**Self-driving food delivery robot for restaurants**

**Who needs it**
- Firms that lease equipment to restaurants. Staff load dishes in the kitchen and choose a table, seated guests unload, and the robot returns.
- Their technicians service it on site, one person with hand tools. The battery must come out with the robot standing.

**What it must do**
- Carry 30 kg on three levels, 10 kg each, between 300 and 950 mm above the floor. Each level takes a 380 mm round tray and has 140 mm of clear height.
- Drive at 1 m/s, climb 5 degree ramps and cross 7 mm door sills.
- Find its way without marks on the floor, and see table edges.
- Run 8 hours on a charge and recharge within 8 hours.
- Stop from 1 m/s within 0.5 m, fully loaded, when the emergency stop is hit. Hold on the ramp without power, yet let staff push it when switched off.

**Limits**
- Turns round in a 700 mm aisle; at most 1,400 mm high.
- At most 65 kg empty, so that two people can lift it into a van.
- Withstands 200 N from a guest leaning on the end of a tray level, a 250 N palm on the emergency stop and a 250 N upward pull at a hand hold.
- Spilled drinks must not reach the electrics.
- Takes a removable small camera with its own battery and a 1/4-20 tripod thread, looking over the top level.

**Volume, cost and maker**
- 150 a year.
- Works cost up to 5,500 dollars. Special tooling must pay for itself within three years' output.
- The maker is a small sheet-metal and machining shop. It has no welding bay, and two fitters do all the assembly.

## Design

**What the floor and the guests ask**

I start with mass. The parts add up to nearly 59 kg, so I use 59 empty and 89 laden in every sum. On 5 degrees the laden robot pulls back with 89 x 9.81 x sin 5 = 76 N. Gaining 0.3 m/s each second adds 27 N, and rolling at 2% adds 17 N: 120 N in all.

The aisle settles the plan. A 500 mm square with 95 mm corners, turning about its own middle, sweeps a circle of 2 x (155 x 1.414 + 95) = 628 mm. So I put two driven wheels on the centre line and castors at the four corners. Steered wheels would need room to manoeuvre that a 700 mm aisle doesn't have.

Two bought hub motors on 165 mm tyres drive it. They need 120 x 0.0825 / 2 = 4.95 N m each and are rated at 5, with 10 at peak. At 180 rpm they could reach 1.55 m/s. Direct drive also leaves no gearbox to buy, align or service.

**Keeping six wheels on the floor**

Six wheels on a rigid frame would leave the drive wheels hanging over every dip. The obvious cure is to spring the drive wheels on upright rods. But a spring's force does not follow the payload. For laden grip it must press with about 300 N, and then only 280 of the empty robot's 580 N stay on the castors that keep this tall body upright.

I use rockers instead. Each drive wheel shares a milled 6061 rocker with the castor behind it. The pivot lies 100 mm behind the wheel and 105 ahead of the trailing castor's contact, so at a steady forward speed the wheel takes 51% of the pivot's load. I estimate 300 N on both drive wheels laden, so the motors' rated thrust of 121 N needs a grip of 0.40. When it backs, the castor swings round, its lever shrinks to 57 mm and the wheel's share falls to 36%. I therefore limit backing to 0.2 m/s.

The tyre runs 75 mm outboard of the rocker. With 150 N on it, that tilts the rocker on its pin with 11 N m, which two plain bushes 27 mm apart take as about 420 N each. With half of the pivot's 290 N on top, the worse one bears some 570 N, or 6 MPa. Two bought shock absorbers per rocker, 86 mm either side of the pivot, damp the swing and end it at 4 degrees. That uses 12 of their 16 mm of stroke.

Each front castor has an arm of its own. A spring holds it on a stop with 200 N, which is 200 x 71 / 102 = 139 N at the castor, so it gives only near full load, at a sill or in a hard stop.

The rocker pivots are also the body's rear tipping line. The 48 kg body has its centre 109 mm ahead of them and holds itself down with 51 N m. A guest's 200 N at a shelf's end, 135 mm behind the line, takes 27.

**An arch for trays, screen and wires**

A single mast at the rear would leave the table side open, but 200 N at the far end of a 490 mm shelf puts 98 N m into one joint. With a post on each side, the same lean is 200 x 0.235 = 47 N m, shared by two posts. So I choose an arch.

The posts are 28 x 96 x 3 mm 6063 box tube, sawn and drilled. At the shoulders the arch turns 56 degrees on a middle radius of 26 mm, less than the tube is thick. Bending that would buckle the inner wall without special tooling, so a milled knee plugs into both tubes and passes the cables.

The deck lies at 340 mm and the shelves at 534 and 828. The shelves are 3 mm 5052 sheet with turned-up lips, each on a folded steel channel between the posts. A lean on the end bends the shelf 189 mm beyond the channel: 38 N m, or about 100 MPa at the lips' tops, against a yield near 190.

Floor plate, upper plate and brackets are laser-cut S235, folded where needed and joined by turned spacers and screws, since the shop doesn't weld. Dowels place the pivot blocks and post feet, so the fitters needn't align them.

The cost target decides the head. Its two shells carry the screen, a depth camera and the loudspeakers. I estimate 86 dollars apiece for moulded ABS with the tools spread over the output, against 190 or more for printed nylon. Both figures are still to be confirmed. The shells draw without slides, which keeps the tools cheap. Nothing else gets a mould: the skirts are hot-bent ABS sheet, and the rear pod with its recess and light chambers is printed PA12. One band part serves both ends, where its slot is a hand hold behind and the camera's window in front.

**Seeing, stopping and staying dry**

A laser scanner looks out through a slot 175 to 207 mm high. One depth camera watches the floor ahead, another under the screen sees table edges, and a third camera maps the ceiling.

The battery is 25.2 V, 42 Ah: 1,058 Wh. I use 85% of it, so at 88 W it lasts 900 / 88 = 10.2 hours. It sits on the floor plate, where its 5.9 kg keep the centre of mass low.

The emergency stop cuts the drives and lets a spring brake of 5 N m close in each motor. That gives 121 / 89 = 1.36 m/s2, or 0.37 m from 1 m/s, and 0.4 m with the brakes' delay. Holding on the ramp takes 3.1 N m a wheel. A button under the crown opens the brakes while it is held, also with the robot switched off.

Foam tape seals the deck to the band and posts. Motor leads leave the hollow axles, loop for the rockers' swing and rise through bushings. Head leads run inside the posts, with slack under the deck. No lead goes to either skirt.

**Building and opening it**

The rockers and arms are built on the bench and screwed to the floor plate. The upper plate follows, complete with posts and electronics, then deck, shelves, the upper arch and the head. Battery, skirts and band close it. For service the rear skirt comes off, the battery is unplugged, two thumb screws are undone, and it slides out aft on its tray.

**Against the brief**

Four things still lack a solution below: the rear sensor, a second hold for lifting at the back, a seal round the ceiling camera's lens and the push that topples the robot. They hold up its release, as do the open tests and sums.

- Payload and levels: met by the sums, as 10 kg is only 98 N. The surfaces lie between 340 and 830 mm, the least clear height is 160 mm under the lower shelf's brackets, and 426 mm between the lips takes the tray.
- Speed and ramp: met, at 1.55 m/s against 1, and at (76 + 17) x 0.0825 / 2 = 3.8 of 5 N m for a steady climb. Gaining 0.3 m/s each second as well takes 4.95, if rolling takes no more than the 2% assumed; beyond that the motors draw on their peak torque.
- Sills: to be tested. A castor on a 7 mm edge needs about 0.72 of its load as level force, some 230 N for the front pair. At a grip of 0.6 the drive wheels push with 0.6 x 300 = 180 N at most, so the robot can't creep over. It takes mapped sills at 0.25 m/s, since a tall glass on a nearly empty robot may topple from about 0.3. If stopped, it backs off and comes again no faster, but at a slant: the front castors then climb one at a time, from about 230 / 2 = 115 N.
- Navigation and table edges: to be tested. Backing: missed. There is no rear sensor, so it backs only over floor that it has just crossed, and someone may have stepped there since. It needs a sensor that stops it. Light bars, buttons and hand hold fill the rear pod, so the sensor's place must be worked out, with a field that covers the skirt's whole 500 mm from close up.
- Running time: 10.2 hours at 88 W with a new battery, and 10.2 x 0.8 = 8.2 at 80% of its capacity, but the 88 W must still be measured: above 900 x 0.8 / 8 = 90 W a pack so worn falls short. A 35 Ah pack would save about 1 kg and last 8.5 hours when new, but a loss of 6% of its capacity would use up that margin. Charging: met with the robot switched off, since the 85% used takes 0.85 x 42 / 6 = 6 hours and leaves two of the 8 for the taper at the end.
- Stopping: 0.4 m on the level by calculation, but at a grip near 0.5, since braking takes weight off the drive wheels; to be tested. Down a 5 degree ramp, 76 of the brakes' 121 N only balance the slope, and from 1 m/s it would take about 1.1 m. So the controller slows it before each mapped ramp and lets it descend at 0.5 m/s at most: 0.25 / (2 x 0.51) = 0.25 m, or 0.3 with the delay, in which the slope still speeds it up, and 0.4 if the brakes are a tenth weak; to be tested too. Holding without power: met, with 3.1 of the brakes' 5 N m a wheel. Pushing by hand: met, at some 17 N on the level if rolling takes 2%, while the battery has charge to open the brakes.
- Turning circle 628 mm and height 1,250 mm: met.
- Mass: met, at about 59 kg. One person lifts at the band's slot behind, but its 116 mm take only one hand; a hold for the other isn't in the model yet. In front that slot is the camera's window, so the second person has two aluminium bars under the upper plate, in the scanner's slot, one for each hand. Each end must bear half of the 65 kg allowed, since ballast may add to the 59: 65 x 9.81 / 2 = 320 N. The bars reach 7 mm below the skirt's edge and press on the plate, so the skirt bears none of it. The plate is held 123 mm further back and bends with 39 N m: 74 MPa, if only 200 mm of its width takes part, against a yield of 235.
- Lean on a shelf: the sheet and the tipping meet it by the sums; with all loads 120 mm aft, 45 N m still hold the body down against 27. The channel under the shelf also twists, which is to be tested.
- Pull at the hand hold: the band meets it, at 44 MPa, and takes the 320 N of a lift at 56, against a yield near 190. The printed pocket's roof, which the fingers also press, is to be tested with 320 N.
- Palm on the stop: to be tested. The printed pod may creep if 250 N stays on it.
- Spills: to be tested. The 0.6 mm gap round the ceiling camera's lens, on top of the crown, still needs a seal.
- Small camera: met, by a printed clamp with a thumb screw on the right post. A 1/4-20 screw holds the camera, its lens 80 mm above the top shelf.
- Battery out with the robot standing: met, by one person, at 5.9 kg. Other service by one person with hand tools: to be tried.
- Cost: not costed, which must be done before release. Flat sheet parts, only two moulded shells and the shared band serve it.
- Tooling: payback isn't shown. It needs quotes for the head's tools, spread over 3 x 150 = 450 robots.
- Two fitters for 150 a year: the assembly hours must still be worked out.

Two weak spots come from the rockers. A level push of 51 / 0.77 = 66 N at the top shelf, or 45 / 0.77 = 58 N with all loads aft, lifts the front castors. What push then topples it must be worked out and tested; if a guest can reach that, it needs ballast low in front, which costs torque on the ramp and loads the front castors at sills. And with all loads aft I estimate that they lift at 1.5 m/s2, when rated torque gives 1.36. Peak torque would rear the robot, so the controller allows 0.5.

design.py (build123d, millimetres) builds the pieces and their assembly, and ends with product, the parts list, where each made piece names the folder of its shop programs. Its other words: bodies: what moves as one, the first standing still; joins: how the copies of a body hold; joints: a tree, each at 0 in the pose drawn; stops: copies that meet at the end of a range; followers: pushed along until they touch; rolls: how it runs on the floor; springs: their two ends; cables: drawn only; order: each copy with the way it comes from, and how far; show: about six seconds of the product at work; along: threaded on before the wire is fixed; carries: the load of its use; yearly: how many are made in a year; spec: the ratings, loads, sizes and flows of such a product; drives: what moves each axis; tools: tool points with their payload. Part 1 of 4:

FILE: design.py
import math

from build123d import *


# Restaurant serving robot. x runs across the posts, +y is forward (the screen's side), z is up.

# Base
HALF = 250  # half the base's length and width
BASE_R = 95
SKIRT_T = 3
INNER = HALF - SKIRT_T
SKIRT_Z = 28
BAND_Z = 305
DECK_Z = 340
DECK_T = 3
SEAM = 0.4
BAND_SEAM = 1.2  # between the band's halves, which their countersunk screws place
GAP = 0.6  # where a cut edge meets a piece that is located elsewhere
LIP_RISE, LIP_TOP, LIP_FOOT = 10, 76, 90  # the band's raised ends: height, half widths
GRIP_W, GRIP_H, GRIP_R = 116, 19, 8
SCAN_Z, SCAN_H, SCAN_ANGLE = 175, 32, 25  # the scanner's slot ends this many degrees short of each corner's far end
SCAN_WEB, SCAN_WEB_X = 5, 146  # two webs keep the slot's edges apart
SKIRT_SCREW_Z = (58, 232)
BAND_SCREW_Z = 324
RECESS_W, RECESS_H, RECESS_R, RECESS_Z, RECESS_DEPTH = 88, 52, 4, 270, 22
BUTTON_Z, POWER_X, STOP_X, BUTTON_HOLE = 268, -27, 14, 16.3
STOP_SEAT, STOP_SEAT_D, STOP_HOLLOW = 4, 34, 26  # the stop button's raised seat: a flat palm latches it before it meets the skirt
BAR_W, BAR_H, BAR_T, BAR_PITCH, BAR_Z = 94, 18, 6, 27.5, 190
BAR_HEIGHTS = [BAR_Z + k * BAR_PITCH for k in (-1, 0, 1)]
JACK_Z, JACK_WAY = 170, 18  # the charge socket stands on the chassis, behind this hole in the skirt
SEAL_T, SEAL_H, SEAL_GAP = 3, 6, 2  # foam tape, squeezed to this gap round the deck
POST_SEAL_T, POST_GAP = 5, 3.6  # and round the posts, where the deck clears the strips with their coats and 0.5 of tape by 0.8 a side
EYE_W, EYE_H, PANE, PANE_Z = 104, 22, (128, 54, 2), 303  # the base camera's notch in the skirt, and its pane

# Clearance holes and pitches of the metric screws
CLEAR = {3: 3.4, 4: 4.5, 5: 5.5, 6: 6.6, 8: 9}
PITCH = {3: 0.5, 4: 0.7, 5: 0.8, 6: 1, 8: 1.25}
THREADS = {"foot bolt": 19, "knee screw": 9, "arm screw": 14, "stop screw": 17}  # tapped depths
SINK_D = 6.8  # countersink for ISO 10642 M3
TAPPING_PILOT = 2.3
DOWEL_GRIP = 0.02  # an H7 hole this much under size is P7

# Chassis
PLATE_T = 4  # upper plate and deck supports
HEAVY_T = 5  # floor plate
CASTOR_PLATE_T = 8
THIN_T = 2  # brackets
FLOOR_Z = 33
FLOOR_TOP = FLOOR_Z + HEAVY_T
CASTOR_Z = 100
CASTOR_TOP = CASTOR_Z + CASTOR_PLATE_T
UPPER_Z = 208
UPPER_TOP = UPPER_Z + PLATE_T
FLOOR_HALF, FLOOR_SIDE, FLOOR_END = 234, 135, 97  # the floor plate is a cross: its reach, and its arms' half widths
UPPER_HALF = 245
CASTOR_X, CASTOR_Y, CASTOR_ROOM = 140, 181, 132
TAB_W, TAB_H, TAB_SIDE_Y = 20, 34, 100
TAB_END_X = FLOOR_END - TAB_W / 2
SPACER_AF, SPACER_D, SPACER_CHAMFER, SPACER_THREAD = 13, 15.2, 1.3, 16
SPACER_L = UPPER_Z - FLOOR_TOP
SPACER_OUTER, SPACER_INNER = (220, 108), (88, 108)
SUPPORT_W, SUPPORT_LEG, SUPPORT_HOLE, SUPPORT_PITCH = 32, 26, 16, 18
SUPPORT_END_X, SUPPORT_SIDE_Y = 120, 136
JACK_X, JACK_Y = -SUPPORT_END_X, GAP - INNER  # the socket's bracket hangs under a deck support, on the same two screws
JACK_BRACKET_T, JACK_BRACKET_END, JACK_PLAY = 3, 14, 0.3
FRONT_GRIP, FRONT_GRIP_X, FRONT_GRIP_WEB, FRONT_GRIP_R = (90, 30, 8), 95, 3.5, 3  # two bars under the upper plate, each on a deck support's two screws
PLATE_WAY, POST_WAY = 30, 25  # holes of the cable bushings, which pass every lead with its plug on
MOTOR_WAY, REAR_WAY, SCANNER_WAY = (102, 0), (102, -160), (-92, 184)

# Drive and suspension
# Each drive wheel shares a damped rocker with the castor behind it, and each front castor has a sprung arm.
# The rockers' pivots are the body's rear tipping line. They lie so far aft that the front castors stay down at the motors' rated torque,
# and on 5 degrees, with all three loads on the rear halves of their trays.
WHEEL_D, WHEEL_W, WHEEL_X = 165, 46, 215
AXLE_Z = WHEEL_D / 2
WHEEL_NOTCH_X, WHEEL_NOTCH_L = 170, 160  # a motor slides off its pilot and out through here
HUB_D, HUB_T, HUB_PCD, PILOT_D, PILOT_L = 50, 13, 36, 20, 6  # the hub motor's mounting face: 4 x M6 on 36
BRAKE_D, BRAKE_T, DISC_D, DISC_T = 100, 20, 88, 3
ROCKER_Y, ARM_Y, PIVOT_Z = -100, 55, 55  # the pivots
ROCK, BUMP = 4, 3.5  # degrees that a rocker swings either way (10 up and down at the drive wheel, against the castors), and that an arm gives
ARM_T, ARM_TIP, ARM_NOSE, ARM_R, ARM_HOLLOW_R = 36, 16, 11, 3, 10  # rockers and arms alike
ARM_END, ROCKER_END = 104, 118
ARM_SCREW_X, ARM_SCREW_Y = 9, (58, 92)
CARRIER_HALF, LEAD_SLOT = 30, 10
CASTOR_PLATE = [(19, 48), (19, 116), (41, 145), (41, 217)]  # half of its outline
PIN_D, PIN_PLAY, PIN_GROOVE, PIN_END = 10, 0.04, (8, 1.05), 2.25  # 10 e8; grooves for DIN 6799 8
BLOCK, BLOCK_BASE, BLOCK_PLAY = (58, 56, 30), 4, 0.2
BLOCK_AHEAD, BLOCK_SCREW, BLOCK_DOWEL = 14, (24, 23), (5, 12)  # a block's middle lies ahead of its pin, clear of the rear castor's swing
DOWEL_SLOT, DOWEL_SLOT_PLAY, DOWEL_SLOT_DEPTH = 6, 0.04, 8  # a block's second dowel stands in a slot that points at the first
DOWEL_SEAT = BLOCK_DOWEL[0] - DOWEL_GRIP  # 5 P7: the floor plate grips the ISO 2338 m6 dowels
LEAD_IN = 0.5
ROD_Y, ROD_SLOT, ROD_D, ROD_STEM, ROD_BAR_HOLE = 126, (12, 21), 20, 10, 5
WASHER_D, WASHER_T, WASHER_GRIP, PENNY_T = 25, 5, 0.3, 1.5
SPRING_D, SPRING_WIRE, SPRING_COILS, SPRING_FREE, SPRING_FITTED = 38, 5, 3.5, 49, 45
ROD_Z = CASTOR_Z - 2 * WASHER_T
ROD_L = UPPER_Z - ROD_Z
ROD_SHOULDER = CASTOR_TOP + 2 * WASHER_T - ROD_Z
ROD_FLANGE, ROD_FLANGE_T = CASTOR_TOP + SPRING_FITTED - ROD_Z, 5
DAMPER_D, DAMPER_PITCH, DAMPER_L, DAMPER_STROKE, DAMPER_HOLE = 14, 1.5, 96, 16, 14.5  # M14 x 1.5
DAMPER_CAP, DAMPER_DOME, DAMPER_KNOB, DAMPER_NUT = (12, 10), 20, (10, 8), (19, 6)
ADAPTOR_D, ADAPTOR_L, ADAPTOR_THREAD, ADAPTOR_GUIDE, PLUNGER_D = 18, 38, 8, 12, 9  # the side-load adaptor on a damper's nose
DAMPER_TOP = ADAPTOR_L - ADAPTOR_THREAD + DAMPER_L
DAMPER_LEVER, DAMPER_TRAVEL = 86, 6.2  # one stands each side of a rocker's pivot, and its cap is set this far from its end stop

# Battery and electronics
BATTERY, BATTERY_Y = (140, 276, 80), -27
STRAP_W, STRAP_T, STRAP_Y, STRAP_SLOT, STRAP_Z = 25, 1.5, 60, (30, 5), 14
TRAY_HALF, TRAY_END, TRAY_NOSE = BATTERY[0] / 2 + STRAP_T + THIN_T, -199, 173  # the tray slides out aft
TRAY_LIP, TRAY_SIDE_LIP, TRAY_END_LIP = 26, 246, 50
TRAY_SCREW_X, TRAY_SCREW_Y, CATCH_Y = 48, -187, 161
CATCH_D, CATCH_NECK, CATCH_GAP, CATCH_H = 18, 9, 2.3, 5
COMPUTER, COMPUTER_Y, VESA = (117, 112, 51), 120, 75  # VESA 75, M4
DRIVER, DRIVER_Y, DRIVER_HOLES = (150, 97, 31), -57, (142, 50)
FAN_AT, GUARD_SLOT, GUARD_PITCH = (182, -172), 7, 11
AIR_HOLE, AIR_HOLES = 56, [(-182, 86), (182, 86)]
BOARD_T, BOARD_R, BOARD_HOLE, STANDOFF_L = 1.6, 3, 3.2, 10
BOARD_Z = UPPER_TOP + STANDOFF_L
POWER_BOARD, POWER_Y = (160, 88), -154
POWER_HOLES = [(x, y) for x in (-75, 0, 75) for y in (-39, 39)]
POWER_SOCKETS = {"battery": (-66, 16), "drives": (66, 16), "charge": (-69, -26), "button": (-56, -37), "stop": (54, -38),
                 "computer": (70, -2), "head": (70, -16), "fan": (70, -28), "control": (-29.5, -37), "brakes": (38, 8)}
CONTROL_BOARD, CONTROL_Y = (90, 60), 29
CONTROL_HOLES = [(x, y) for x in (-40, 40) for y in (-25, 25)]
CONTROL_SOCKETS = {"power": (-17, -23), "can": (-22, 24), "usb": (35, 8), "lights": (38, -11)}
BRAKE_BOARD, BRAKE_X = (38, 60), -66
BRAKE_HOLES = [(x, y) for x in (-14, 14) for y in (-25, 25)]
BRAKE_SOCKETS = {"power": (0, -23), "release": (0, 23), "left": (-12.5, 12), "right": (12.5, 12)}
LIGHT_BOARD, LIGHT_BOARD_Z = (106, 104), 179
LIGHT_HOLES = [(x, BAR_Z + k * BAR_PITCH / 2 - LIGHT_BOARD_Z) for x in (-48, 48) for k in (-1, 1)]
LIGHT_SOCKET = (46, -42)
SCANNER_D, SCANNER_H, SCANNER_Y, SCANNER_Z, SCANNER_HOLES = 76, 41, 205, 160, 40
SCAN_BACK, SCAN_TAB, SCAN_TAB_X, SCAN_SCREW_PITCH = 164, (52, 24), 88, 32  # the tray that closes the scanner's slot from within
DEPTH_CAMERA, DEPTH_HOLES = (90, 25, 25), 45
BRACKET_W, BRACKET_Y, BRACKET_FOOT, BRACKET_HOLE_Y, BRACKET_ACCESS = 72, 202, 180, 188, (9, 28)
BASE_CAMERA_Y, BASE_CAMERA_Z, BASE_TILT = 221, 303, 30  # it sees the floor from 170 ahead of the skirt
POD_Y = -INNER + 0.3
POD_WALL, POD_PANEL, POD_BOX, POD_LOW, POD_GRIP_DEPTH = 3, 3, 14, 148, 27
POD_FOOT, POD_NOTCH = (22, 44, 6), (114, 23)
POD_HOLES = [(x, y) for x in (-68, 68) for y in (12, 36)]

# Arch
HEIGHT = 1250
ARCH_X = 245  # outer face of a post
POST_T, POST_W, POST_WALL, POST_R = 28, 96, 3, 1
POST_X = ARCH_X - POST_T / 2
STRIP_W, STRIP_T = 26, 2
CROWN_X = 118
SLOPE = 34  # of the shoulders
KNEE_ANGLE, KNEE_R = 90 - SLOPE, 40
KNEE_MID = KNEE_R - POST_T / 2
KNEE_X = ARCH_X - KNEE_R
KNEE_Z = HEIGHT - (ARCH_X - CROWN_X) * math.tan(math.radians(SLOPE)) - KNEE_R * math.tan(math.radians(KNEE_ANGLE / 2))
SHOULDER_L = (KNEE_X + KNEE_MID * math.sin(math.radians(SLOPE)) - CROWN_X) / math.cos(math.radians(SLOPE))
KNEE_SCREW, SHOULDER_SCREW, CROWN_SCREW = 8, 14, 12  # from the seams
SPIGOT_T, SPIGOT_W, SPIGOT_R, SPIGOT_LEAD = 21.6, 89.8, 2, 1  # milled to suit the batch of tube, with 0.2 and 0.1 of play a side
KNEE_SPIGOT, KNEE_WAY, KNEE_WAY_R, KNEE_WAY_Y = 30, (15, 60), 7, 13  # the way passes a USB plug round its corner
FOOT_T, FOOT_IN, FOOT_SPIGOT = 16, 52, 50
FOOT_BOLTS = [(-38, -32), (-38, 32), (0, -22), (0, 22)]
FOOT_DOWELS, FOOT_DOWEL = [(-23, -40), (-23, 40)], (6, 12)
FOOT_SLOT, FOOT_SLOT_DEPTH = 7, 9  # a foot's second dowel stands in a slot that points at the first
UPPER_DOWEL_SEAT = FOOT_DOWEL[0] - DOWEL_GRIP  # 6 P7: the upper plate grips the ISO 2338 m6 dowels
POST_Z = UPPER_TOP + FOOT_T
POST_L = KNEE_Z - POST_Z
FOOT_SCREWS = [(y, z) for y in (-32, 32) for z in (12, 38)]  # z above the post's lower end
FOOT_SEAT = POST_WALL - POST_T / 2  # these screws clamp the post's inner wall flat on the spigot
POST_WAY_Z = 80

# Head
HEAD_Y = POST_W / 2 + STRIP_T
HEAD_H, HEAD_R, HEAD_WALL, HEAD_SEAM = 78, 34, 3, 30
DRAFT, ROOT_R = 1, 1  # draft on the head's upright faces and its inside corners' radius
LEAN = math.tan(math.radians(DRAFT))
SCREEN_ANGLE, NOSE_Y, CHIN_Z, CHIN_R = 38, 155, 1124, 12
NOSE_DROP = (NOSE_Y - HEAD_Y) * math.tan(math.radians(SCREEN_ANGLE))
SOUND_SLOTS, SOUND_PITCH, SOUND_W, SOUND_X, SOUND_H = 9, 7, 3.5, 100, 28
SCREEN, SCREEN_PROUD = (165, 100), 2  # 7 inch
SCREEN_BODY, SCREEN_BOX, SCREEN_OPENING = (154, 89, 10), (110, 56, 10), (155, 90)
BRIDGE_TOP, BRIDGE_HALF, BRIDGE_GAP, EAR_L, EAR_H = 1239, 112, 8, 50, 21
PILLAR, PILLAR_WALL, NOSE_PILLAR, NOSE_PILLAR_TOP = (40, 26), 2.2, (101, 135), 1168
SPEAKER_X, SPEAKER_Z = 76, 1186
TIE_W, TIE_T, TIE_HEAD, TIE_Z, SPEAKER_WIRE = 2.5, 1, (3.6, 5, 4.7), 1205, 1.2  # a cable tie holds each loudspeaker's leads to a pillar
RELEASE_Y = -30  # the brake release button lies under the crown, where the hand that pushes the robot holds it in
CHIN_CAMERA_Y, CHIN_CAMERA_Z, CHIN_TILT, CHIN_WINDOW = 125, 1135, 38, (100, 15, 19)  # it sees a table's edge from 70 ahead of the skirt
CAMERA_WELL, CAMERA_PILLAR = 15, (119.5, 1150)
LID_WELL, LID_BOSS, INSERT_BORE = 8, 10, (4.7, -0.6, 2.2)  # the bore's mouth, 0.3 under the inserts' knurl; its draft; wall left above
SKY_CAMERA, SKY_LENS, SKY_HOLES = (36, 36, 22), 14, 28

# Shelves
SHELF_Z = (534, 828)
SHELF_W, SHELF_L, SHELF_R, SHELF_T = 432, 490, 58, 3
SHELF_LIP, SIDE_LIP, END_LIP, SHELF_BEND = 14, 340, 230, 4
HAND_R = 4  # sheet corners that hands meet
MAT_T, MAT_MARGIN = 1.5, 8
STUD_AT, STUD_L = (190, 22), 18
BEARER_T, BEARER_W, BEARER_H, BEARER_L = 3, 92, 20, 412
ANGLE_W, ANGLE_H, ANGLE_L, ANGLE_SLOT = 78, 28, 40, 10  # the brackets under a bearer's ends
ANGLE_X = ARCH_X - POST_T - 1  # on the rivet nuts' heads
BEARER_SCREW_Y, BEARER_SCREW_Z, RIVET_HOLE = 28, 18, 7

# Clamped-on camera at the right post
CLAMP_Z, CLAMP_H, CLAMP_IN, CLAMP_JAW, CLAMP_BACK, CLAMP_REACH = 842, 40, 19, 8, 10, 24
CLAMP_SCREW_Y, CLAMP_SCREW_Z, CLAMP_BOLT = 14, 16, (-11, -2)
CLAMP_BORE = 5.6  # 0.4 under its insert's knurl
ACTION_CAMERA = (22, 30, 40)
TRIPOD, TRIPOD_PITCH, TRIPOD_L = 6.35, 1.27, 12.7  # 1/4-20 UNC tripod thread

# Swivel castor, 75 mm
CASTOR_D = 75  # wheel diameter
CASTOR_W = 25  # tread width
CASTOR_H = 100  # total height, floor to plate top
CASTOR_PL = 77  # plate length
CASTOR_PW = 67  # plate width
CASTOR_PT = 2.5  # plate thickness
CASTOR_HX = 61.5  # bolt holes apart, along the plate's length
CASTOR_HY = 51.5  # bolt holes apart, along its width
CASTOR_HOLE = 8.2  # bolt hole
CASTOR_OFF = 24  # axle behind the swivel axis
CASTOR_HUB = 32  # hub length, between the fork's legs
CASTOR_AXLE = 8  # axle bolt
CASTOR_T = 2.5  # fork sheet thickness
CASTOR_RACE = 50  # diameter of the swivel bearing
CASTOR_RH = 9  # height of the swivel bearing

# Flanged plain bush
BUSH_D = 12  # housing bore, H7
BUSH_L = 10  # length, flange included
BUSH_FLANGE = 18  # flange diameter
BUSH_T = 1  # flange thickness

# Cable clips
CLIP_D = 4  # diameter that they hold
CLIP_W = 10  # width of the band
CLIP_T = 1.2  # thickness of the band
CLIP_BEND = 1  # inner radius of the upper leg's bend
CLIP_HOLE = 4.4  # screw hole
CLIP_HX = 8  # from the cable's side to the screw
CLIP_END = 13  # from the cable's side to the legs' end
CLIP_LEGS = 2 * CLIP_T + 0.2
CLIP_X, CLIP_Y = 124, (-80, 20)

# Charge socket
JACK_PIN = 2.45  # centre pin
JACK_MOUTH = 6.3  # opening for the plug
JACK_FLANGE = 13.8  # flange diameter
JACK_FLANGE_H = 2  # flange height
JACK_NECK = 12  # major diameter of the neck's thread
JACK_FLATS = 11  # across the neck's two flats
JACK_LEN = 14  # neck length behind the panel's front
JACK_DEEP = 10  # depth that the plug enters
JACK_NUT = 14  # nut, across flats
JACK_NUT_H = 4.3  # nut height
JACK_TAGS = [[0, 0], [0, -4], [0, 4]]  # solder tags, as [x, y]: centre pin, sleeve, switch
JACK_TAG = [2.2, 0.4, 4.5]  # tag: width, thickness, length

# Stop button
STOP_D = 16  # threaded body in the hole
STOP_COLLAR = 20  # collar diameter
STOP_COLLAR_H = 5  # collar height
STOP_HEAD = 30  # mushroom head diameter
STOP_HEAD_H = 14  # head height
STOP_RISE = 27  # head's top above the panel, without a key
STOP_TRAVEL = 4  # travel to the latch
STOP_PANEL = 2  # panel thickness that it is drawn for
STOP_MAX_PANEL = 3.5  # thickest panel
STOP_NUT = 20  # fixing ring diameter
STOP_NUT_H = 4  # fixing ring height
STOP_DEEP = 28  # depth behind the panel's front, without solder tabs
STOP_BLOCK_W = 8.8  # width of one contact block
STOP_BLOCK_L = 17.8  # length of the contact blocks
STOP_BLOCKS = 2  # contact blocks side by side
STOP_TERM_W = 2.8  # solder tab's width (0: screw terminals)
STOP_TERM_T = 0.5  # solder tab's thickness
STOP_TERM_L = 6  # solder tab's length

# Power button, and brake release button
BUTTON_BARREL = 16  # barrel thread, major diameter
BUTTON_HEAD = 18  # head diameter
BUTTON_HEAD_H = 2  # head height
BUTTON_BUTTON = 12  # button diameter
BUTTON_RAISE = 0.3  # how far the button stands above the head
BUTTON_TRAVEL = 2.5  # button travel
BUTTON_THREAD_L = 15  # threaded length behind the panel's front
BUTTON_DEPTH = 26  # depth behind the panel's front, without the tabs
BUTTON_TABS = [[-4.0, 0], [0, 0], [4.0, 0], [0, -4.0], [0, 4.0]]  # tabs' places, x and y
BUTTON_TAB_L = 7  # tab length
BUTTON_NUT = 18  # nut across flats
BUTTON_PANEL = 2  # panel thickness for which the nut is drawn
BUTTON_RING = [14.4]  # diameter of the light ring, on lit sizes
BUTTON_PLUG = (15, 12)  # keyed plug that pushes on the tabs: diameter, length

# Loudspeaker
SPEAKER_W = 40  # frame's width, both ways
SPEAKER_DEEP = 18  # depth behind the flange
SPEAKER_CUT = 37  # cut-out
SPEAKER_PITCH = 33  # between the screw holes, both ways
SPEAKER_HOLE = 3.2  # screw hole
SPEAKER_TRAY = 8  # basket depth
SPEAKER_MAG = 30  # magnet diameter
SPEAKER_MAG_T = 6  # magnet thickness
SPEAKER_MAG_ID = 14  # magnet's hole
SPEAKER_PLATE = 2  # thickness of each steel plate at the magnet

# Fan
FAN_S = 60  # side of the square frame
FAN_T = 15  # depth of the frame
FAN_P = 50  # pitch of the four screw holes
FAN_HOLE = 4.3  # screw hole
FAN_FL = 7.5  # thickness of each of the two flanges
FAN_BORE = 57  # air duct's inner diameter
FAN_HUB = 29  # rotor hub's diameter
FAN_BLADES = 7  # blades
FAN_ARMS = 3  # struts that hold the motor
FAN_ARM = 2.4  # depth of the struts
FAN_WIRE = 1.2  # lead's outer diameter

UP = (Align.CENTER, Align.CENTER, Align.MIN)
DOWN = (Align.CENTER, Align.CENTER, Align.MAX)


def four(x, y):
    return [(-x, -y), (x, -y), (-x, y), (x, y)]


def facing(point, way):
    """A place whose z points the given way."""
    return Location(Plane(point, z_dir=way))


def folded(points, thickness, inner=0):
    """Section of a folded strip along its middle line; the inner radius is one thickness, unless given."""
    with BuildSketch() as section:
        with BuildLine():
            FilletPolyline(points, radius=(inner or thickness) + thickness / 2)
        trace(line_width=thickness)
    return section.sketch


def drilled(d, depth, thread=0, thread_depth=0):
    """A blind hole down from z = 0 with its drill point; a thread is drawn at its major diameter."""
    with BuildPart() as hole:
        Cylinder(d / 2, depth, align=DOWN)
        with Locations((0, 0, -depth)):
            Cone(0, d / 2, 0.3 * d, align=DOWN)
        if thread:
            Cylinder(thread / 2, thread_depth, align=DOWN)
    return hole.part


def tapped(m, depth):
    return drilled(m - PITCH[m], depth + 4 * PITCH[m], m, depth)


BOTH_SIDES = [Rot(0, 0, 180), Rot(0, 0, 0)]  # left, right
BOTH_ENDS = BOTH_SIDES  # rear, front
SUPPORTS = [Pos(x, y) * Rot(0, 0, math.copysign(90, y)) for x, y in four(SUPPORT_END_X, INNER)] + [Pos(x, y) * Rot(0, 0, 180 * (x < 0)) for x, y in four(INNER, SUPPORT_SIDE_Y)]
TABS = [Pos(x, y) * Rot(0, 0, math.copysign(90, y)) for x, y in four(TAB_END_X, INNER)] + [Pos(x, y) * Rot(0, 0, 180 * (x < 0)) for x, y in four(INNER, TAB_SIDE_Y)]
LONG_SPACERS = four(*SPACER_OUTER) + four(*SPACER_INNER)
CASTORS = four(CASTOR_X, CASTOR_Y)
RODS = [(side * CASTOR_X, ROD_Y) for side in (-1, 1)]
DAMPERS = [(side * CASTOR_X, ROCKER_Y + end * DAMPER_LEVER) for end in (-1, 1) for side in (-1, 1)]
PIVOTS = [(side * CASTOR_X, y) for y in (ROCKER_Y, ARM_Y) for side in (-1, 1)]
BLOCKS = [(x, y + BLOCK_AHEAD) for x, y in PIVOTS]
BLOCK_DOWELS = [(side * BLOCK_SCREW[0], 0) for side in (-1, 1)]
FLOOR_DOWELS = [(x + u, y + v) for x, y in BLOCKS for u, v in BLOCK_DOWELS]
BLOCK_SCREWS = [(x + u, y + v) for x, y in BLOCKS for u, v in four(*BLOCK_SCREW)]
ARM_SCREWS = [(side * ARM_SCREW_X, y) for y in ARM_SCREW_Y for side in (-1, 1)]
TRAY_SCREWS, CATCHES = ([(side * TRAY_SCREW_X, BATTERY_Y + y) for side in (-1, 1)] for y in (TRAY_SCREW_Y, CATCH_Y))
FLOOR_TAPS = BLOCK_SCREWS + TRAY_SCREWS + CATCHES
PLATE_WAYS = [(side * x, y) for x, y in (MOTOR_WAY, REAR_WAY) for side in (-1, 1)] + [SCANNER_WAY]
STANDOFFS = [(x, POWER_Y + y) for x, y in POWER_HOLES] + [(x, CONTROL_Y + y) for x, y in CONTROL_HOLES] + [(BRAKE_X + x, CONTROL_Y + y) for x, y in BRAKE_HOLES]
DECK_SCREWS = [tuple((place * Pos(-SUPPORT_HOLE, 0)).position)[:2] for place in SUPPORTS]
SUPPORT_SCREWS = [tuple((place * Pos(-SUPPORT_HOLE, y)).position)[:2] for place in SUPPORTS for y in (-SUPPORT_PITCH / 2, SUPPORT_PITCH / 2)]
JACK_SCREWS, FRONT_GRIP_SCREWS, PLAIN_SUPPORT_SCREWS = SUPPORT_SCREWS[:2], SUPPORT_SCREWS[4:8], SUPPORT_SCREWS[2:4] + SUPPORT_SCREWS[8:]
FOOT_HOLES, UPPER_DOWELS = ([(side * (POST_X + x), y) for side in (-1, 1) for x, y in places] for places in (FOOT_BOLTS, FOOT_DOWELS))
COMPUTER_SCREWS = [(x, COMPUTER_Y + y) for x, y in four(VESA / 2, VESA / 2)]
DRIVER_SCREWS = [(x, DRIVER_Y + y) for x, y in four(DRIVER_HOLES[0] / 2, DRIVER_HOLES[1] / 2)]
FAN_SCREWS = [(FAN_AT[0] + x, FAN_AT[1] + y) for x, y in four(FAN_P / 2, FAN_P / 2)]
BRACKET_SCREWS = [(side * DEPTH_HOLES / 2, BRACKET_HOLE_Y) for side in (-1, 1)]
POD_SCREWS = [(x, POD_Y + y) for x, y in POD_HOLES]
CLIP_SCREWS = [(CLIP_X + CLIP_D / 2 + CLIP_HX, y) for y in CLIP_Y]
SCAN_SCREWS = [(side * SCAN_TAB_X + k * SCAN_SCREW_PITCH / 2, SCAN_BACK - SCAN_TAB[1] + 8) for side in (-1, 1) for k in (-1, 1)]
UPPER_TAPS = {3: STANDOFFS, 4: DRIVER_SCREWS + FAN_SCREWS + BRACKET_SCREWS + POD_SCREWS + CLIP_SCREWS + SCAN_SCREWS}
HUB_BOLTS = four(HUB_PCD / 2 / math.sqrt(2), HUB_PCD / 2 / math.sqrt(2))
KNEE_END = Plane((KNEE_MID * math.cos(math.radians(KNEE_ANGLE)), 0, KNEE_MID * math.sin(math.radians(KNEE_ANGLE))),
                 x_dir=(-math.cos(math.radians(SLOPE)), 0, math.sin(math.radians(SLOPE))), z_dir=(math.sin(math.radians(SLOPE)), 0, math.cos(math.radians(SLOPE))))
SHOULDER_PLACE = Pos(KNEE_X, 0, KNEE_Z) * Location(KNEE_END)  # x up the slope, z outward
SCREEN_PLACE = Pos(0, (HEAD_Y + NOSE_Y) / 2, HEIGHT - NOSE_DROP / 2) * Rot(-SCREEN_ANGLE, 0, 0)
NOSE_PILLARS = [(side * NOSE_PILLAR[0], NOSE_PILLAR[1]) for side in (-1, 1)]
LID_SEATS = [(x, y, BRIDGE_TOP) for x, y in four(*PILLAR)] + [(x, y, NOSE_PILLAR_TOP) for x, y in NOSE_PILLARS]
LID_PILLARS = [(x, y, BRIDGE_TOP - PLATE_T) for x, y in four(*PILLAR)] + [(x, y, NOSE_PILLAR_TOP) for x, y in NOSE_PILLARS]
DEPTH_CAMERAS = [Pos(0, BASE_CAMERA_Y, BASE_CAMERA_Z) * Rot(-BASE_TILT, 0, 0), Pos(0, CHIN_CAMERA_Y, CHIN_CAMERA_Z) * Rot(-CHIN_TILT, 0, 0)]
CAMERA_PILLARS = [(side * DEPTH_HOLES / 2, *CAMERA_PILLAR) for side in (-1, 1)]
SPEAKER_SCREWS = [(side * SPEAKER_X + x, y) for side in (-1, 1) for x, y in four(SPEAKER_PITCH / 2, SPEAKER_PITCH / 2)]


# ---- Chassis

def make_floor_plate():
    """A cross with notches for the drive wheels, room for the castors' swing, and eight tabs that hold the skirt."""
    t = HEAVY_T
    tab = folded([(FLOOR_HALF - INNER, t / 2), (-t / 2, t / 2), (-t / 2, TAB_H)], t)
    with BuildPart() as plate:
        with BuildSketch():
            RectangleRounded(2 * FLOOR_HALF, 2 * FLOOR_SIDE, 8)
            Rectangle(2 * FLOOR_END, 2 * FLOOR_HALF)
            with Locations(CASTORS):
                Circle(CASTOR_ROOM / 2, mode=Mode.SUBTRACT)
            with GridLocations(2 * FLOOR_HALF, 0, 2, 1):
                RectangleRounded(2 * (FLOOR_HALF - WHEEL_NOTCH_X), WHEEL_NOTCH_L, 8, mode=Mode.SUBTRACT)
            for d, places in ((CLEAR[6], LONG_SPACERS), (5, FLOOR_TAPS), (DOWEL_SEAT, FLOOR_DOWELS)):
                with Locations(places):
                    Circle(d / 2, mode=Mode.SUBTRACT)
        extrude(amount=t)
        for place in TABS:
            extrude(place * (Plane.XZ * tab), amount=TAB_W / 2, both=True)
            with Locations(place * facing((0, 0, SKIRT_SCREW_Z[0] - FLOOR_Z), (1, 0, 0))):
                Hole(4 / 2, t)
    return plate.part


def make_upper_plate():
    """Carries the arch, the deck and the electronics."""
    with BuildPart() as plate:
        with BuildSketch():
            RectangleRounded(2 * UPPER_HALF, 2 * UPPER_HALF, BASE_R - HALF + UPPER_HALF)
            with Locations((0, -UPPER_HALF)):
                RectangleRounded(POD_NOTCH[0], 2 * POD_NOTCH[1], 4, mode=Mode.SUBTRACT)
            with Locations(AIR_HOLES):
                Circle(AIR_HOLE / 2, mode=Mode.SUBTRACT)  # the fan's air comes in through these
            for x in (k * GUARD_PITCH for k in range(-2, 3)):  # the fan blows down through a finger guard
                with Locations((FAN_AT[0] + x, FAN_AT[1])):
                    SlotOverall(2 * math.sqrt((FAN_BORE / 2) ** 2 - x ** 2), GUARD_SLOT, rotation=90, mode=Mode.SUBTRACT)
            for d, places in ((PLATE_WAY, PLATE_WAYS), (CLEAR[8], FOOT_HOLES), (UPPER_DOWEL_SEAT, UPPER_DOWELS), (CLEAR[6], LONG_SPACERS + RODS), (DAMPER_HOLE, DAMPERS),
                              (CLEAR[4], SUPPORT_SCREWS + COMPUTER_SCREWS), *UPPER_TAPS.items()):
                with Locations(places):
                    Circle(d / 2, mode=Mode.SUBTRACT)
        extrude(amount=PLATE_T)
    return plate.part


def make_long_spacer():
    """Stands between the floor plate and the upper plate."""
    hole = tapped(6, SPACER_THREAD)
    with BuildPart() as spacer:
        Cylinder(SPACER_D / 2, SPACER_L, align=UP)
        chamfer(spacer.edges().filter_by(GeomType.CIRCLE), SPACER_CHAMFER)
        with BuildSketch():
            RegularPolygon(SPACER_AF / 2, 6, major_radius=False)
        extrude(amount=SPACER_L, mode=Mode.INTERSECT)
        with Locations(Pos(0, 0, SPACER_L), Rot(180, 0, 0)):
            add(hole, mode=Mode.SUBTRACT)
    return spacer.part


def make_deck_support():
    """Stands on the upper plate."""
    high, t = DECK_Z - DECK_T - UPPER_TOP, PLATE_T
    with BuildPart() as support:
        extrude(Plane.XZ * folded([(-SUPPORT_LEG, t / 2), (-t / 2, t / 2), (-t / 2, high - t / 2), (-SUPPORT_LEG, high - t / 2)], t), amount=SUPPORT_W / 2, both=True)
        with Locations([(-SUPPORT_HOLE, y, t) for y in (-SUPPORT_PITCH / 2, SUPPORT_PITCH / 2)], facing((0, 0, SKIRT_SCREW_Z[1] - UPPER_TOP), (1, 0, 0))):
            Hole(4 / 2, t)
        with Locations((-SUPPORT_HOLE, 0, high), facing((0, 0, BAND_SCREW_Z - UPPER_TOP), (1, 0, 0))):
            Hole(3 / 2, t)
    return support.part


def make_battery_tray():
    """Carries the strapped battery. Its forked nose slides under two catches, and two thumb screws hold its tail."""
    t, end = THIN_T, BATTERY[1] / 2 + STRAP_T + THIN_T
    lip = Plane.XZ * folded([(-3 * t, t / 2), (-t / 2, t / 2), (-t / 2, TRAY_LIP)], t)
    sides, ends = [side * Pos(TRAY_HALF, 0) for side in BOTH_SIDES], [side * Rot(0, 0, 90) * Pos(end, 0) for side in BOTH_ENDS]
    with BuildPart() as tray:
        with BuildSketch():
            with Locations((0, (TRAY_END + TRAY_NOSE) / 2)):
                RectangleRounded(2 * (TRAY_HALF - 3 * t), TRAY_NOSE - TRAY_END, 5)
            with Locations([place * Pos(-3 * t, 0) for place in ends]):
                Rectangle(-TRAY_END, TRAY_END_LIP + 2 * t, align=(Align.MIN, Align.CENTER), mode=Mode.SUBTRACT)
            with Locations([(side * TRAY_SCREW_X, TRAY_SCREW_Y) for side in (-1, 1)]):
                Circle(CLEAR[5] / 2, mode=Mode.SUBTRACT)
            with Locations([(side * TRAY_SCREW_X, TRAY_NOSE) for side in (-1, 1)]):
                SlotCenterToCenter(2 * (TRAY_NOSE - CATCH_Y), CATCH_NECK + GAP, rotation=90, mode=Mode.SUBTRACT)
                RegularPolygon(CATCH_NECK, 4, mode=Mode.SUBTRACT)  # lead-in
        extrude(amount=t)
        for places, length in ((sides, TRAY_SIDE_LIP), (ends, TRAY_END_LIP)):
            for place in places:
                extrude(place * lip, amount=length / 2, both=True)
        with BuildSketch(Plane.YZ):
            with Locations([(y, STRAP_Z) for y in (-STRAP_Y, STRAP_Y)]):
                RectangleRounded(*STRAP_SLOT, 2)
        extrude(amount=TRAY_HALF, both=True, mode=Mode.SUBTRACT)
    return tray.part


def make_tray_catch():
    with BuildPart() as catch:
        with Locations((0, 0, CATCH_GAP)):
            Cylinder(CATCH_D / 2, CATCH_H - CATCH_GAP, align=UP)
        chamfer(catch.edges().group_by(Axis.Z)[0], 2 * LEAD_IN)
        Cylinder(CATCH_NECK / 2, CATCH_GAP, align=UP)
        Hole(CLEAR[5] / 2)
    return catch.part


def make_scanner_tray():
    """Carries the scanner, and is floor and back wall to its slot, so that no hand gets past it. The origin lies in its floor, on the robot's middle."""
    t, reach, high = THIN_T, INNER - GAP, UPPER_Z - SCANNER_Z
    wall, foot, bend = SCAN_BACK - t / 2, SCAN_BACK + t, high - 2 * t
    with BuildPart() as tray:
        with BuildSketch():
            RectangleRounded(2 * reach, 2 * reach, BASE_R - SKIRT_T - GAP)
            with Locations((0, foot)):
                Rectangle(2 * HALF, HALF, align=(Align.CENTER, Align.MIN), mode=Mode.INTERSECT)
            with Locations((0, SCANNER_Y)):
                with GridLocations(SCANNER_HOLES, SCANNER_HOLES, 2, 2):
                    Circle(CLEAR[3] / 2, mode=Mode.SUBTRACT)
        extrude(amount=-t)
        extrude(Plane.YZ * folded([(foot + t, -t / 2), (wall, -t / 2), (wall, bend - t)], t), amount=UPPER_HALF, both=True)
        tab = folded([(wall, bend - t), (wall, high - t / 2), (SCAN_BACK - SCAN_TAB[1], high - t / 2)], t)
        for side in (-1, 1):
            extrude(Plane.YZ.offset(side * SCAN_TAB_X) * tab, amount=SCAN_TAB[0] / 2, both=True)
        with Locations([(x, y, high) for x, y in SCAN_SCREWS]):
            Hole(CLEAR[4] / 2, t)
    return tray.part


def make_camera_bracket():
    """Tilts a depth camera down behind the front slot. The origin lies under its upright."""
    t, camera = THIN_T, Pos(0, -BRACKET_Y, -UPPER_TOP) * DEPTH_CAMERAS[0]
    tip, slope = (camera * Pos(0, 10, -t / 2)).position, math.tan(math.radians(BASE_TILT))
    with BuildPart() as bracket:
        extrude(Plane.YZ * folded([(BRACKET_FOOT - BRACKET_Y, t / 2), (0, t / 2), (0, tip.Z + tip.Y * slope), (tip.Y, tip.Z)], t), amount=BRACKET_W / 2, both=True)
        for place, m in ((Pos(0, BRACKET_HOLE_Y - BRACKET_Y, t), 4), (camera, 3)):
            with Locations(place):
                with GridLocations(DEPTH_HOLES, 0, 2, 1):
                    Hole(CLEAR[m] / 2, t)
        with BuildSketch(Plane.XZ):  # a driver reaches the camera's screws through these
            with Locations((0, camera.position.Z - camera.position.Y / slope)):
                with GridLocations(DEPTH_HOLES, 0, 2, 1):
                    SlotOverall(*BRACKET_ACCESS[::-1], rotation=90)
        extrude(amount=t, both=True, mode=Mode.SUBTRACT)
    return bracket.part


def make_socket_bracket():
    """Holds the charge socket, so that the skirt comes off without a lead. The origin lies on its outer corner."""
    t, drop = JACK_BRACKET_T, UPPER_Z - JACK_Z
    with BuildPart() as bracket:
        extrude(Plane.YZ * folded([(SUPPORT_LEG, -t / 2), (t / 2, -t / 2), (t / 2, -drop - JACK_BRACKET_END)], t), amount=SUPPORT_W / 2, both=True)
        fillet(bracket.edges().filter_by(Axis.Y).group_by(Axis.Z)[0], HAND_R)
        with Locations([(x - JACK_X, y - JACK_Y) for x, y in JACK_SCREWS]):
            Hole(CLEAR[4] / 2, t)
        with BuildSketch(Plane.XZ):  # two flats keep the socket from turning
            with Locations((0, -drop)):
                Circle((JACK_NECK + JACK_PLAY) / 2)
                Rectangle(2 * JACK_NECK, JACK_FLATS + JACK_PLAY, mode=Mode.INTERSECT)
        extrude(amount=-t, mode=Mode.SUBTRACT)
    return bracket.part


def make_front_grip():
    """A hand hold in the scanner's slot. It presses on the upper plate and reaches below the skirt's edge, which so bears no lift. The origin lies on top."""
    with BuildPart() as grip:
        with BuildSketch():
            RectangleRounded(*FRONT_GRIP[:2], HAND_R)
        extrude(amount=-FRONT_GRIP[2])
        fillet(grip.edges().group_by(Axis.Z)[0], FRONT_GRIP_R)
        with Locations([facing((SUPPORT_END_X + k * SUPPORT_PITCH / 2 - FRONT_GRIP_X, 0, -FRONT_GRIP[2]), (0, 0, -1)) for k in (-1, 1)]):
            CounterBoreHole(CLEAR[4] / 2, 8 / 2, FRONT_GRIP[2] - FRONT_GRIP_WEB)
    return grip.part


# ---- Suspension

def carrier_outline():
    """From the side, about the axle."""
    h, seat, low = CARRIER_HALF, CASTOR_Z - AXLE_Z, PIVOT_Z - ARM_NOSE - AXLE_Z
    neck, throat = (seat - 2 * h, seat), (ROCKER_Y + ARM_NOSE - h - low, -h)
    with BuildSketch() as outline:
        Polygon((h, -h), (h, h), (-h, h), neck, (-ROCKER_END, seat), (-ROCKER_END, seat - ARM_TIP), (ROCKER_Y - ARM_NOSE, low), (ROCKER_Y + ARM_NOSE, low), throat, align=None)
        fillet(outline.vertices().sort_by_distance(neck)[0], ARM_HOLLOW_R)
        fillet(outline.vertices().sort_by_distance(throat)[0], ARM_HOLLOW_R)
        fillet(outline.vertices().filter_by(lambda corner: min(math.dist((corner.X, corner.Y), hollow) for hollow in (neck, throat)) > ARM_HOLLOW_R / 2), ARM_R)
    return outline.sketch


def arm_outline():
    """From the side, about the pivot."""
    r, end, seat = ARM_NOSE, ARM_END - ARM_Y, CASTOR_Z - PIVOT_Z
    with BuildSketch() as outline:
        Polygon((-r, -r), (r, -r), (end, seat - ARM_TIP), (end, seat), (-r, seat), align=None)
        fillet(outline.vertices(), ARM_R)
    return outline.sketch


def swing_arm(outline, pivot, taps):
    """A milled outline with a seat for two bushes (12 H7) and four tapped holes for its castor plate."""
    hole = tapped(6, THREADS["arm screw"])
    with BuildPart() as arm:
        extrude(Plane.YZ * outline, amount=ARM_T / 2, both=True)
        with Locations([facing((side * ARM_T / 2, *pivot), (side, 0, 0)) for side in (-1, 1)]):
            CounterSinkHole(BUSH_D / 2, BUSH_D / 2 + LEAD_IN, ARM_T / 2, 90)
        with Locations(taps):
            add(hole, mode=Mode.SUBTRACT)
    return arm.part


CARRIER_PIVOT, CARRIER_TAPS = (ROCKER_Y, PIVOT_Z - AXLE_Z), [(x, -y, CASTOR_Z - AXLE_Z) for x, y in ARM_SCREWS]
ARM_TAPS = [(x, y - ARM_Y, CASTOR_Z - PIVOT_Z) for x, y in ARM_SCREWS]


def make_wheel_carrier():
    """The rocker: its drive wheel bears 51% of the load on its pivot. The pilot bore (20 H7) is slotted to the front, for the motor's leads."""
    arm = swing_arm(carrier_outline(), CARRIER_PIVOT, CARRIER_TAPS)
    with BuildPart() as carrier:
        add(arm)
        with Locations(Plane.YZ.offset(ARM_T / 2)):
            CounterSinkHole(PILOT_D / 2, PILOT_D / 2 + LEAD_IN, counter_sink_angle=90)
            with Locations(HUB_BOLTS):
                Hole(CLEAR[6] / 2)
        Box(ARM_T, CARRIER_HALF, LEAD_SLOT, align=(Align.CENTER, Align.MIN, Align.CENTER), mode=Mode.SUBTRACT)
    return carrier.part


def make_castor_arm():
    return swing_arm(arm_outline(), (0, 0), ARM_TAPS)


def make_castor_plate():
    """Reaches from a rocker or an arm to its castor."""
    with BuildPart() as plate:
        with BuildSketch() as outline:
            Polygon(*CASTOR_PLATE, *[(-x, y) for x, y in reversed(CASTOR_PLATE)], align=None)
            fillet(outline.vertices(), 5)
            with Locations((0, ROD_Y)):
                SlotOverall(*ROD_SLOT[::-1], rotation=90, mode=Mode.SUBTRACT)
            with Locations(ARM_SCREWS):
                Circle(CLEAR[6] / 2, mode=Mode.SUBTRACT)
            with Locations((0, CASTOR_Y)):
                with GridLocations(CASTOR_HX, CASTOR_HY, 2, 2):
                    Circle(CLEAR[8] / 2, mode=Mode.SUBTRACT)
        extrude(amount=CASTOR_PLATE_T)
    return plate.part


BLOCK_SLOT, PIN_Z = ARM_T + 2 * (BUSH_T + BLOCK_PLAY), PIVOT_Z - FLOOR_TOP
PIN_GROOVE_X = BLOCK[0] / 2 + BLOCK_PLAY
PIN_L = 2 * (PIN_GROOVE_X + PIN_GROOVE[1] + PIN_END)


def block_outline():
    with BuildSketch() as outline:
        RectangleRounded(*BLOCK[:2], 2)
    return outline.sketch


def dowel_slot():
    with BuildSketch() as slot:
        with Locations(BLOCK_DOWELS[1]):
            SlotOverall(DOWEL_SLOT, BLOCK_DOWEL[0] + DOWEL_SLOT_PLAY)
    return slot.sketch

def make_pivot_block():
    """A fork on two dowels of the floor plate: a 5 H7 hole places it, a slot aims it. The pin's bore is 10 H7."""
    with BuildPart() as block:
        extrude(block_outline(), amount=BLOCK[2])
        with Locations((0, 0, BLOCK_BASE)):
            Box(BLOCK_SLOT, BLOCK[1], BLOCK[2], align=UP, mode=Mode.SUBTRACT)
        chamfer(block.edges().group_by(Axis.Z)[-1].filter_by(Axis.Y).sort_by(Axis.X)[1:3], LEAD_IN)
        with Locations(four(*BLOCK_SCREW)):
            Hole(CLEAR[5] / 2)
        with Locations(facing((*BLOCK_DOWELS[0], 0), (0, 0, -1))):
            CounterSinkHole(BLOCK_DOWEL[0] / 2, BLOCK_DOWEL[0] / 2 + LEAD_IN, BLOCK[2], 90)
        extrude(dowel_slot(), amount=DOWEL_SLOT_DEPTH, mode=Mode.SUBTRACT)
        chamfer(block.edges(Select.LAST).group_by(Axis.Z)[0], LEAD_IN)
        with Locations(facing((-BLOCK[0] / 2, -BLOCK_AHEAD, PIN_Z), (-1, 0, 0))):
            CounterSinkHole(PIN_D / 2, PIN_D / 2 + LEAD_IN, BLOCK[0], 90)
    return block.part


def make_pivot_pin():
    d, wide = PIN_GROOVE
    with BuildPart() as pin:
        Cylinder((PIN_D - PIN_PLAY) / 2, PIN_L)
        chamfer(pin.edges().filter_by(GeomType.CIRCLE), LEAD_IN)
        with Locations([(0, 0, side * (PIN_GROOVE_X + wide / 2)) for side in (-1, 1)]):
            Cylinder(PIN_D, wide, mode=Mode.SUBTRACT)
            Cylinder(d / 2, wide)
    return pin.part


def make_stop_rod():
    """Hangs from the upper plate, and ends a front castor plate's travel both ways. Its flange seats the spring, which its lower screw draws up to length."""
    top_hole, end_hole = tapped(6, SPACER_THREAD), tapped(5, THREADS["stop screw"])
    with BuildPart() as rod:
        for d, low, high in ((ROD_STEM, 0, ROD_SHOULDER), (WASHER_D, ROD_SHOULDER, ROD_FLANGE), (SPRING_D, ROD_FLANGE, ROD_FLANGE + ROD_FLANGE_T), (ROD_D, ROD_FLANGE, ROD_L)):
            with Locations((0, 0, low)):
                Cylinder(d / 2, high - low, align=UP)
        rims = rod.edges().filter_by(GeomType.CIRCLE).group_by(Axis.Z)
        chamfer(rims[0] + rims[-1] + [rims[1].sort_by(SortBy.RADIUS)[-1]], LEAD_IN)
        with Locations((0, 0, ROD_L)):
            add(top_hole, mode=Mode.SUBTRACT)
        add(end_hole, rotation=(180, 0, 0), mode=Mode.SUBTRACT)
        with Locations(facing((0, 0, ROD_L - 2 * ROD_D), (1, 0, 0))):
            Hole(ROD_BAR_HOLE / 2)  # a bar through here holds it against its screws
    return rod.part


def make_stop_washer():
    """Its hole is 3% under size, so that it stays where it is pushed on its rod."""
    with BuildPart() as washer:
        Cylinder(WASHER_D / 2, WASHER_T, align=UP)
        Hole((ROD_STEM - WASHER_GRIP) / 2)
    return washer.part


def make_suspension_spring():
    """50 N/mm, 200 N as fitted, which is 140 N at the castor: the arm leaves its stop only as the load nears 30 kg, at a sill or in a hard stop."""
    with BuildPart() as spring:
        Cylinder(SPRING_D / 2, SPRING_FITTED, align=UP)
        Hole(SPRING_D / 2 - SPRING_WIRE)
    return spring.part


# ---- Base covers

def half_ring(seam):
    """Plan of one half of the skirt or the band."""
    with BuildSketch() as plan:
        RectangleRounded(2 * HALF, 2 * HALF, BASE_R)
        RectangleRounded(2 * INNER, 2 * INNER, BASE_R - SKIRT_T, mode=Mode.SUBTRACT)
        with Locations((0, seam / 2)):
            Rectangle(3 * HALF, 2 * HALF, align=(Align.CENTER, Align.MIN), mode=Mode.INTERSECT)
    return plan.sketch


BAND_SCREWS = [place * facing((SKIRT_T, 0, BAND_SCREW_Z), (1, 0, 0)) for place in SUPPORTS]
END_FACE = Plane((0, HALF, 0), x_dir=(-1, 0, 0), z_dir=(0, 1, 0))  # seen from outside


def plain_skirt():
    with BuildPart() as skirt:
        extrude(Pos(0, 0, SKIRT_Z) * half_ring(SEAM), amount=BAND_Z - SEAM - SKIRT_Z, dir=(0, 0, 1))
        for places, z in zip((TABS, SUPPORTS), SKIRT_SCREW_Z):
            with Locations([place * facing((0, 0, z), (1, 0, 0)) for place in places if place.position.Y > 0]):
                Hole(CLEAR[5] / 2, 2 * SKIRT_T)  # wide, for the bent sheet's scatter
    return skirt.part


def make_front_skirt():
    centre, reach = HALF - BASE_R, 2 * BASE_R
    x, y = centre + reach * math.cos(math.radians(SCAN_ANGLE)), centre + reach * math.sin(math.radians(SCAN_ANGLE))
    with BuildPart() as skirt:
        add(plain_skirt())
        with BuildSketch(Plane.XY.offset(SCAN_Z)):  # the laser scanner looks out here
            Polygon((centre, centre), (x, y), (x, x), (-x, x), (-x, y), (-centre, centre), align=None)
            with Locations([(side * SCAN_WEB_X, HALF) for side in (-1, 1)]):
                Rectangle(SCAN_WEB, 4 * SKIRT_T, mode=Mode.SUBTRACT)
        extrude(amount=SCAN_H, mode=Mode.SUBTRACT)
        with BuildSketch(END_FACE):  # the base camera looks down through here
            with Locations((0, BAND_Z)):
                RectangleRounded(EYE_W, 2 * EYE_H, GRIP_R)
        extrude(amount=-SKIRT_T, mode=Mode.SUBTRACT)
    return skirt.part


def make_camera_pane():
    """Closes the front slot against splashes."""
    with BuildPart() as pane:
        with BuildSketch():
            RectangleRounded(*PANE[:2], 4)
        extrude(amount=PANE[2])
    return pane.part


def make_rear_skirt():
    with BuildPart() as skirt:
        add(plain_skirt())
        with BuildSketch(END_FACE):
            with Locations((0, RECESS_Z)):
                RectangleRounded(RECESS_W, RECESS_H, RECESS_R)
            with Locations([(0, z) for z in BAR_HEIGHTS]):
                SlotOverall(BAR_W + 0.8, BAR_H + 0.8)
            with Locations((JACK_X, JACK_Z)):
                Circle(JACK_WAY / 2)
        extrude(amount=-SKIRT_T, mode=Mode.SUBTRACT)
    return skirt.part


def make_band():
    with BuildPart() as band:
        extrude(Pos(0, 0, BAND_Z) * half_ring(BAND_SEAM), amount=DECK_Z - BAND_Z, dir=(0, 0, 1))
        with BuildSketch(END_FACE) as lip:
            Polygon((-LIP_FOOT, DECK_Z), (LIP_FOOT, DECK_Z), (LIP_TOP, DECK_Z + LIP_RISE), (-LIP_TOP, DECK_Z + LIP_RISE), align=None)
            fillet(lip.vertices().group_by(Axis.Y)[-1], 15)
        extrude(amount=-SKIRT_T)
        with BuildSketch(END_FACE):
            with Locations((0, BAND_Z)):
                RectangleRounded(GRIP_W, 2 * GRIP_H, GRIP_R)
        extrude(amount=-SKIRT_T, mode=Mode.SUBTRACT)
        with Locations([place for place in BAND_SCREWS if place.position.Y > 0]):  # the two at the end carry a pull on the grip
            CounterSinkHole(CLEAR[3] / 2, SINK_D / 2, SKIRT_T, 90)
    return band.part


def make_deck():
    with BuildPart() as deck:
        with BuildSketch():
            RectangleRounded(2 * (INNER - SEAL_GAP), 2 * (INNER - SEAL_GAP), BASE_R - SKIRT_T - SEAL_GAP)
            with GridLocations(2 * ARCH_X, 0, 2, 1):
                RectangleRounded(2 * (POST_T + POST_GAP), POST_W + 2 * POST_GAP, POST_R + POST_GAP, mode=Mode.SUBTRACT)
        extrude(amount=-DECK_T)
        with Locations(DECK_SCREWS):
            CounterSinkHole(CLEAR[3] / 2, SINK_D / 2, counter_sink_angle=90)
    return deck.part


def make_band_seal():
    """Foam tape inside the band's upper edge, which the deck and the post press."""
    with BuildPart() as seal:
        with BuildSketch():
            RectangleRounded(2 * INNER, 2 * INNER, BASE_R - SKIRT_T)
            offset(amount=-SEAL_T, mode=Mode.SUBTRACT)
            Rectangle(2 * HALF, HALF, align=(Align.CENTER, Align.MIN), mode=Mode.INTERSECT)
        extrude(amount=-SEAL_H)
    return seal.part


def make_post_seal():
    """Foam tape round three sides of a post, which the deck presses."""
    with BuildPart() as seal:
        with BuildSketch():
            RectangleRounded(POST_T + 2 * POST_SEAL_T, POST_W + 2 * POST_SEAL_T, POST_R + POST_SEAL_T)
            RectangleRounded(POST_T, POST_W, POST_R, mode=Mode.SUBTRACT)
            with Locations((INNER - SEAL_T - POST_X, 0)):
                Rectangle(POST_T, 2 * POST_W, align=(Align.MIN, Align.CENTER), mode=Mode.SUBTRACT)
        extrude(amount=-SEAL_H)
    return seal.part


def make_rear_pod():
    """Behind the rear skirt: light chambers, the buttons' recess and the hand grip. Its face lies on y = 0."""
    half, w = LIGHT_BOARD[0] / 2 + 2, POD_WALL
    face, grip_low = Plane.XZ, RECESS_Z + RECESS_H / 2 + w
    with BuildPart() as pod:
        for wide, low, high, deep in ((2 * half, POD_LOW, grip_low, POD_BOX), (RECESS_W + 2 * w, RECESS_Z - RECESS_H / 2 - w, grip_low, RECESS_DEPTH + POD_PANEL),
                                      (GRIP_W + 2 * w, grip_low, BAND_Z + GRIP_H + w, POD_GRIP_DEPTH + w)):
            with Locations((0, 0, low)):
                Box(wide, deep, high - low, align=(Align.CENTER, Align.MIN, Align.MIN))
        with BuildSketch(face.offset(-POD_BOX)):  # cored out round the light chambers and the board's bosses
            with Locations((0, POD_LOW + w)):
                RectangleRounded(2 * (half - w), RECESS_Z - RECESS_H / 2 - POD_LOW - 2 * w, 2, align=(Align.CENTER, Align.MIN))
            with Locations([(0, z) for z in BAR_HEIGHTS]):
                SlotOverall(BAR_W, BAR_H, mode=Mode.SUBTRACT)
            with Locations([(x, LIGHT_BOARD_Z + y) for x, y in LIGHT_HOLES]):
                Circle(4.5, mode=Mode.SUBTRACT)
        extrude(amount=POD_BOX - BAR_T + 1, mode=Mode.SUBTRACT)
        with BuildSketch(Plane.YZ.offset(half + 2), Plane.YZ.offset(-half - 2)):  # cheeks and feet
            Polygon((0, UPPER_TOP), (POD_FOOT[1], UPPER_TOP), (RECESS_DEPTH, grip_low), (0, grip_low), align=None)
        extrude(amount=w, both=True)
        with BuildSketch(Plane.XY.offset(UPPER_TOP)):
            with Locations([(side * (half + POD_FOOT[0] / 2), 2 + POD_FOOT[1] / 2) for side in (-1, 1)]):
                RectangleRounded(*POD_FOOT[:2], 3)
            with Locations(POD_HOLES):
                Circle(CLEAR[4] / 2, mode=Mode.SUBTRACT)
        extrude(amount=POD_FOOT[2])
        with BuildSketch(face):
            with Locations((0, RECESS_Z)):
                RectangleRounded(RECESS_W, RECESS_H, RECESS_R)
        extrude(amount=-RECESS_DEPTH, mode=Mode.SUBTRACT)
        with Locations(facing((STOP_X, RECESS_DEPTH - STOP_SEAT, BUTTON_Z), (0, 1, 0))):  # the stop button's seat
            Cylinder(STOP_SEAT_D / 2, STOP_SEAT, align=UP)
            with Locations((0, 0, POD_PANEL)):
                Cylinder(STOP_HOLLOW / 2, STOP_SEAT, align=UP, mode=Mode.SUBTRACT)
        with BuildSketch(face) as grip:
            with Locations((0, BAND_Z + GRIP_H / 2)):
                Rectangle(GRIP_W, GRIP_H)
            fillet(grip.vertices().group_by(Axis.Y)[-1], GRIP_R)
        extrude(amount=-POD_GRIP_DEPTH, mode=Mode.SUBTRACT)
        with BuildSketch(face):
            with Locations([(0, z) for z in BAR_HEIGHTS]):
                SlotOverall(BAR_W + GAP, BAR_H + GAP)  # seats of the light bars
        extrude(amount=POD_Y + HALF - BAR_T, mode=Mode.SUBTRACT)
        with BuildSketch(face):
            with Locations([(0, z) for z in BAR_HEIGHTS]):
                SlotOverall(BAR_W - 4, BAR_H - 4)
            with Locations((POWER_X, BUTTON_Z), (STOP_X, BUTTON_Z)):
                Circle(BUTTON_HOLE / 2)
        extrude(amount=-RECESS_DEPTH - POD_PANEL, mode=Mode.SUBTRACT)
        with Locations([facing((x, POD_BOX, LIGHT_BOARD_Z + y), (0, 1, 0)) for x, y in LIGHT_HOLES]):
            Hole(TAPPING_PILOT / 2, 10)
    return pod.part


def make_light_bar():
    with BuildPart() as bar:
        with BuildSketch():
            SlotOverall(BAR_W, BAR_H)
        extrude(amount=BAR_T)
    return bar.part


# ---- Arch

def tube_section():
    with BuildSketch() as section:
        RectangleRounded(POST_T, POST_W, POST_R)
        Rectangle(POST_T - 2 * POST_WALL, POST_W - 2 * POST_WALL, mode=Mode.SUBTRACT)
    return section.sketch


def spigot_section():
    with BuildSketch() as section:
        RectangleRounded(SPIGOT_T, SPIGOT_W, SPIGOT_R)
    return section.sketch


def spigot(length):
    with BuildPart() as plug:
        extrude(spigot_section(), amount=length)
        chamfer(plug.edges().group_by(Axis.Z)[-1], SPIGOT_LEAD)
    return plug.part


def foot_outline():
    with BuildSketch() as outline:
        with Locations(((POST_T / 2 - FOOT_IN) / 2, 0)):
            RectangleRounded(FOOT_IN + POST_T / 2, POST_W, 2)
    return outline.sketch


def foot_slot():
    with BuildSketch() as slot:
        with Locations(FOOT_DOWELS[1]):
            SlotOverall(FOOT_SLOT, FOOT_DOWEL[0] + DOWEL_SLOT_PLAY, rotation=90)
    return slot.sketch
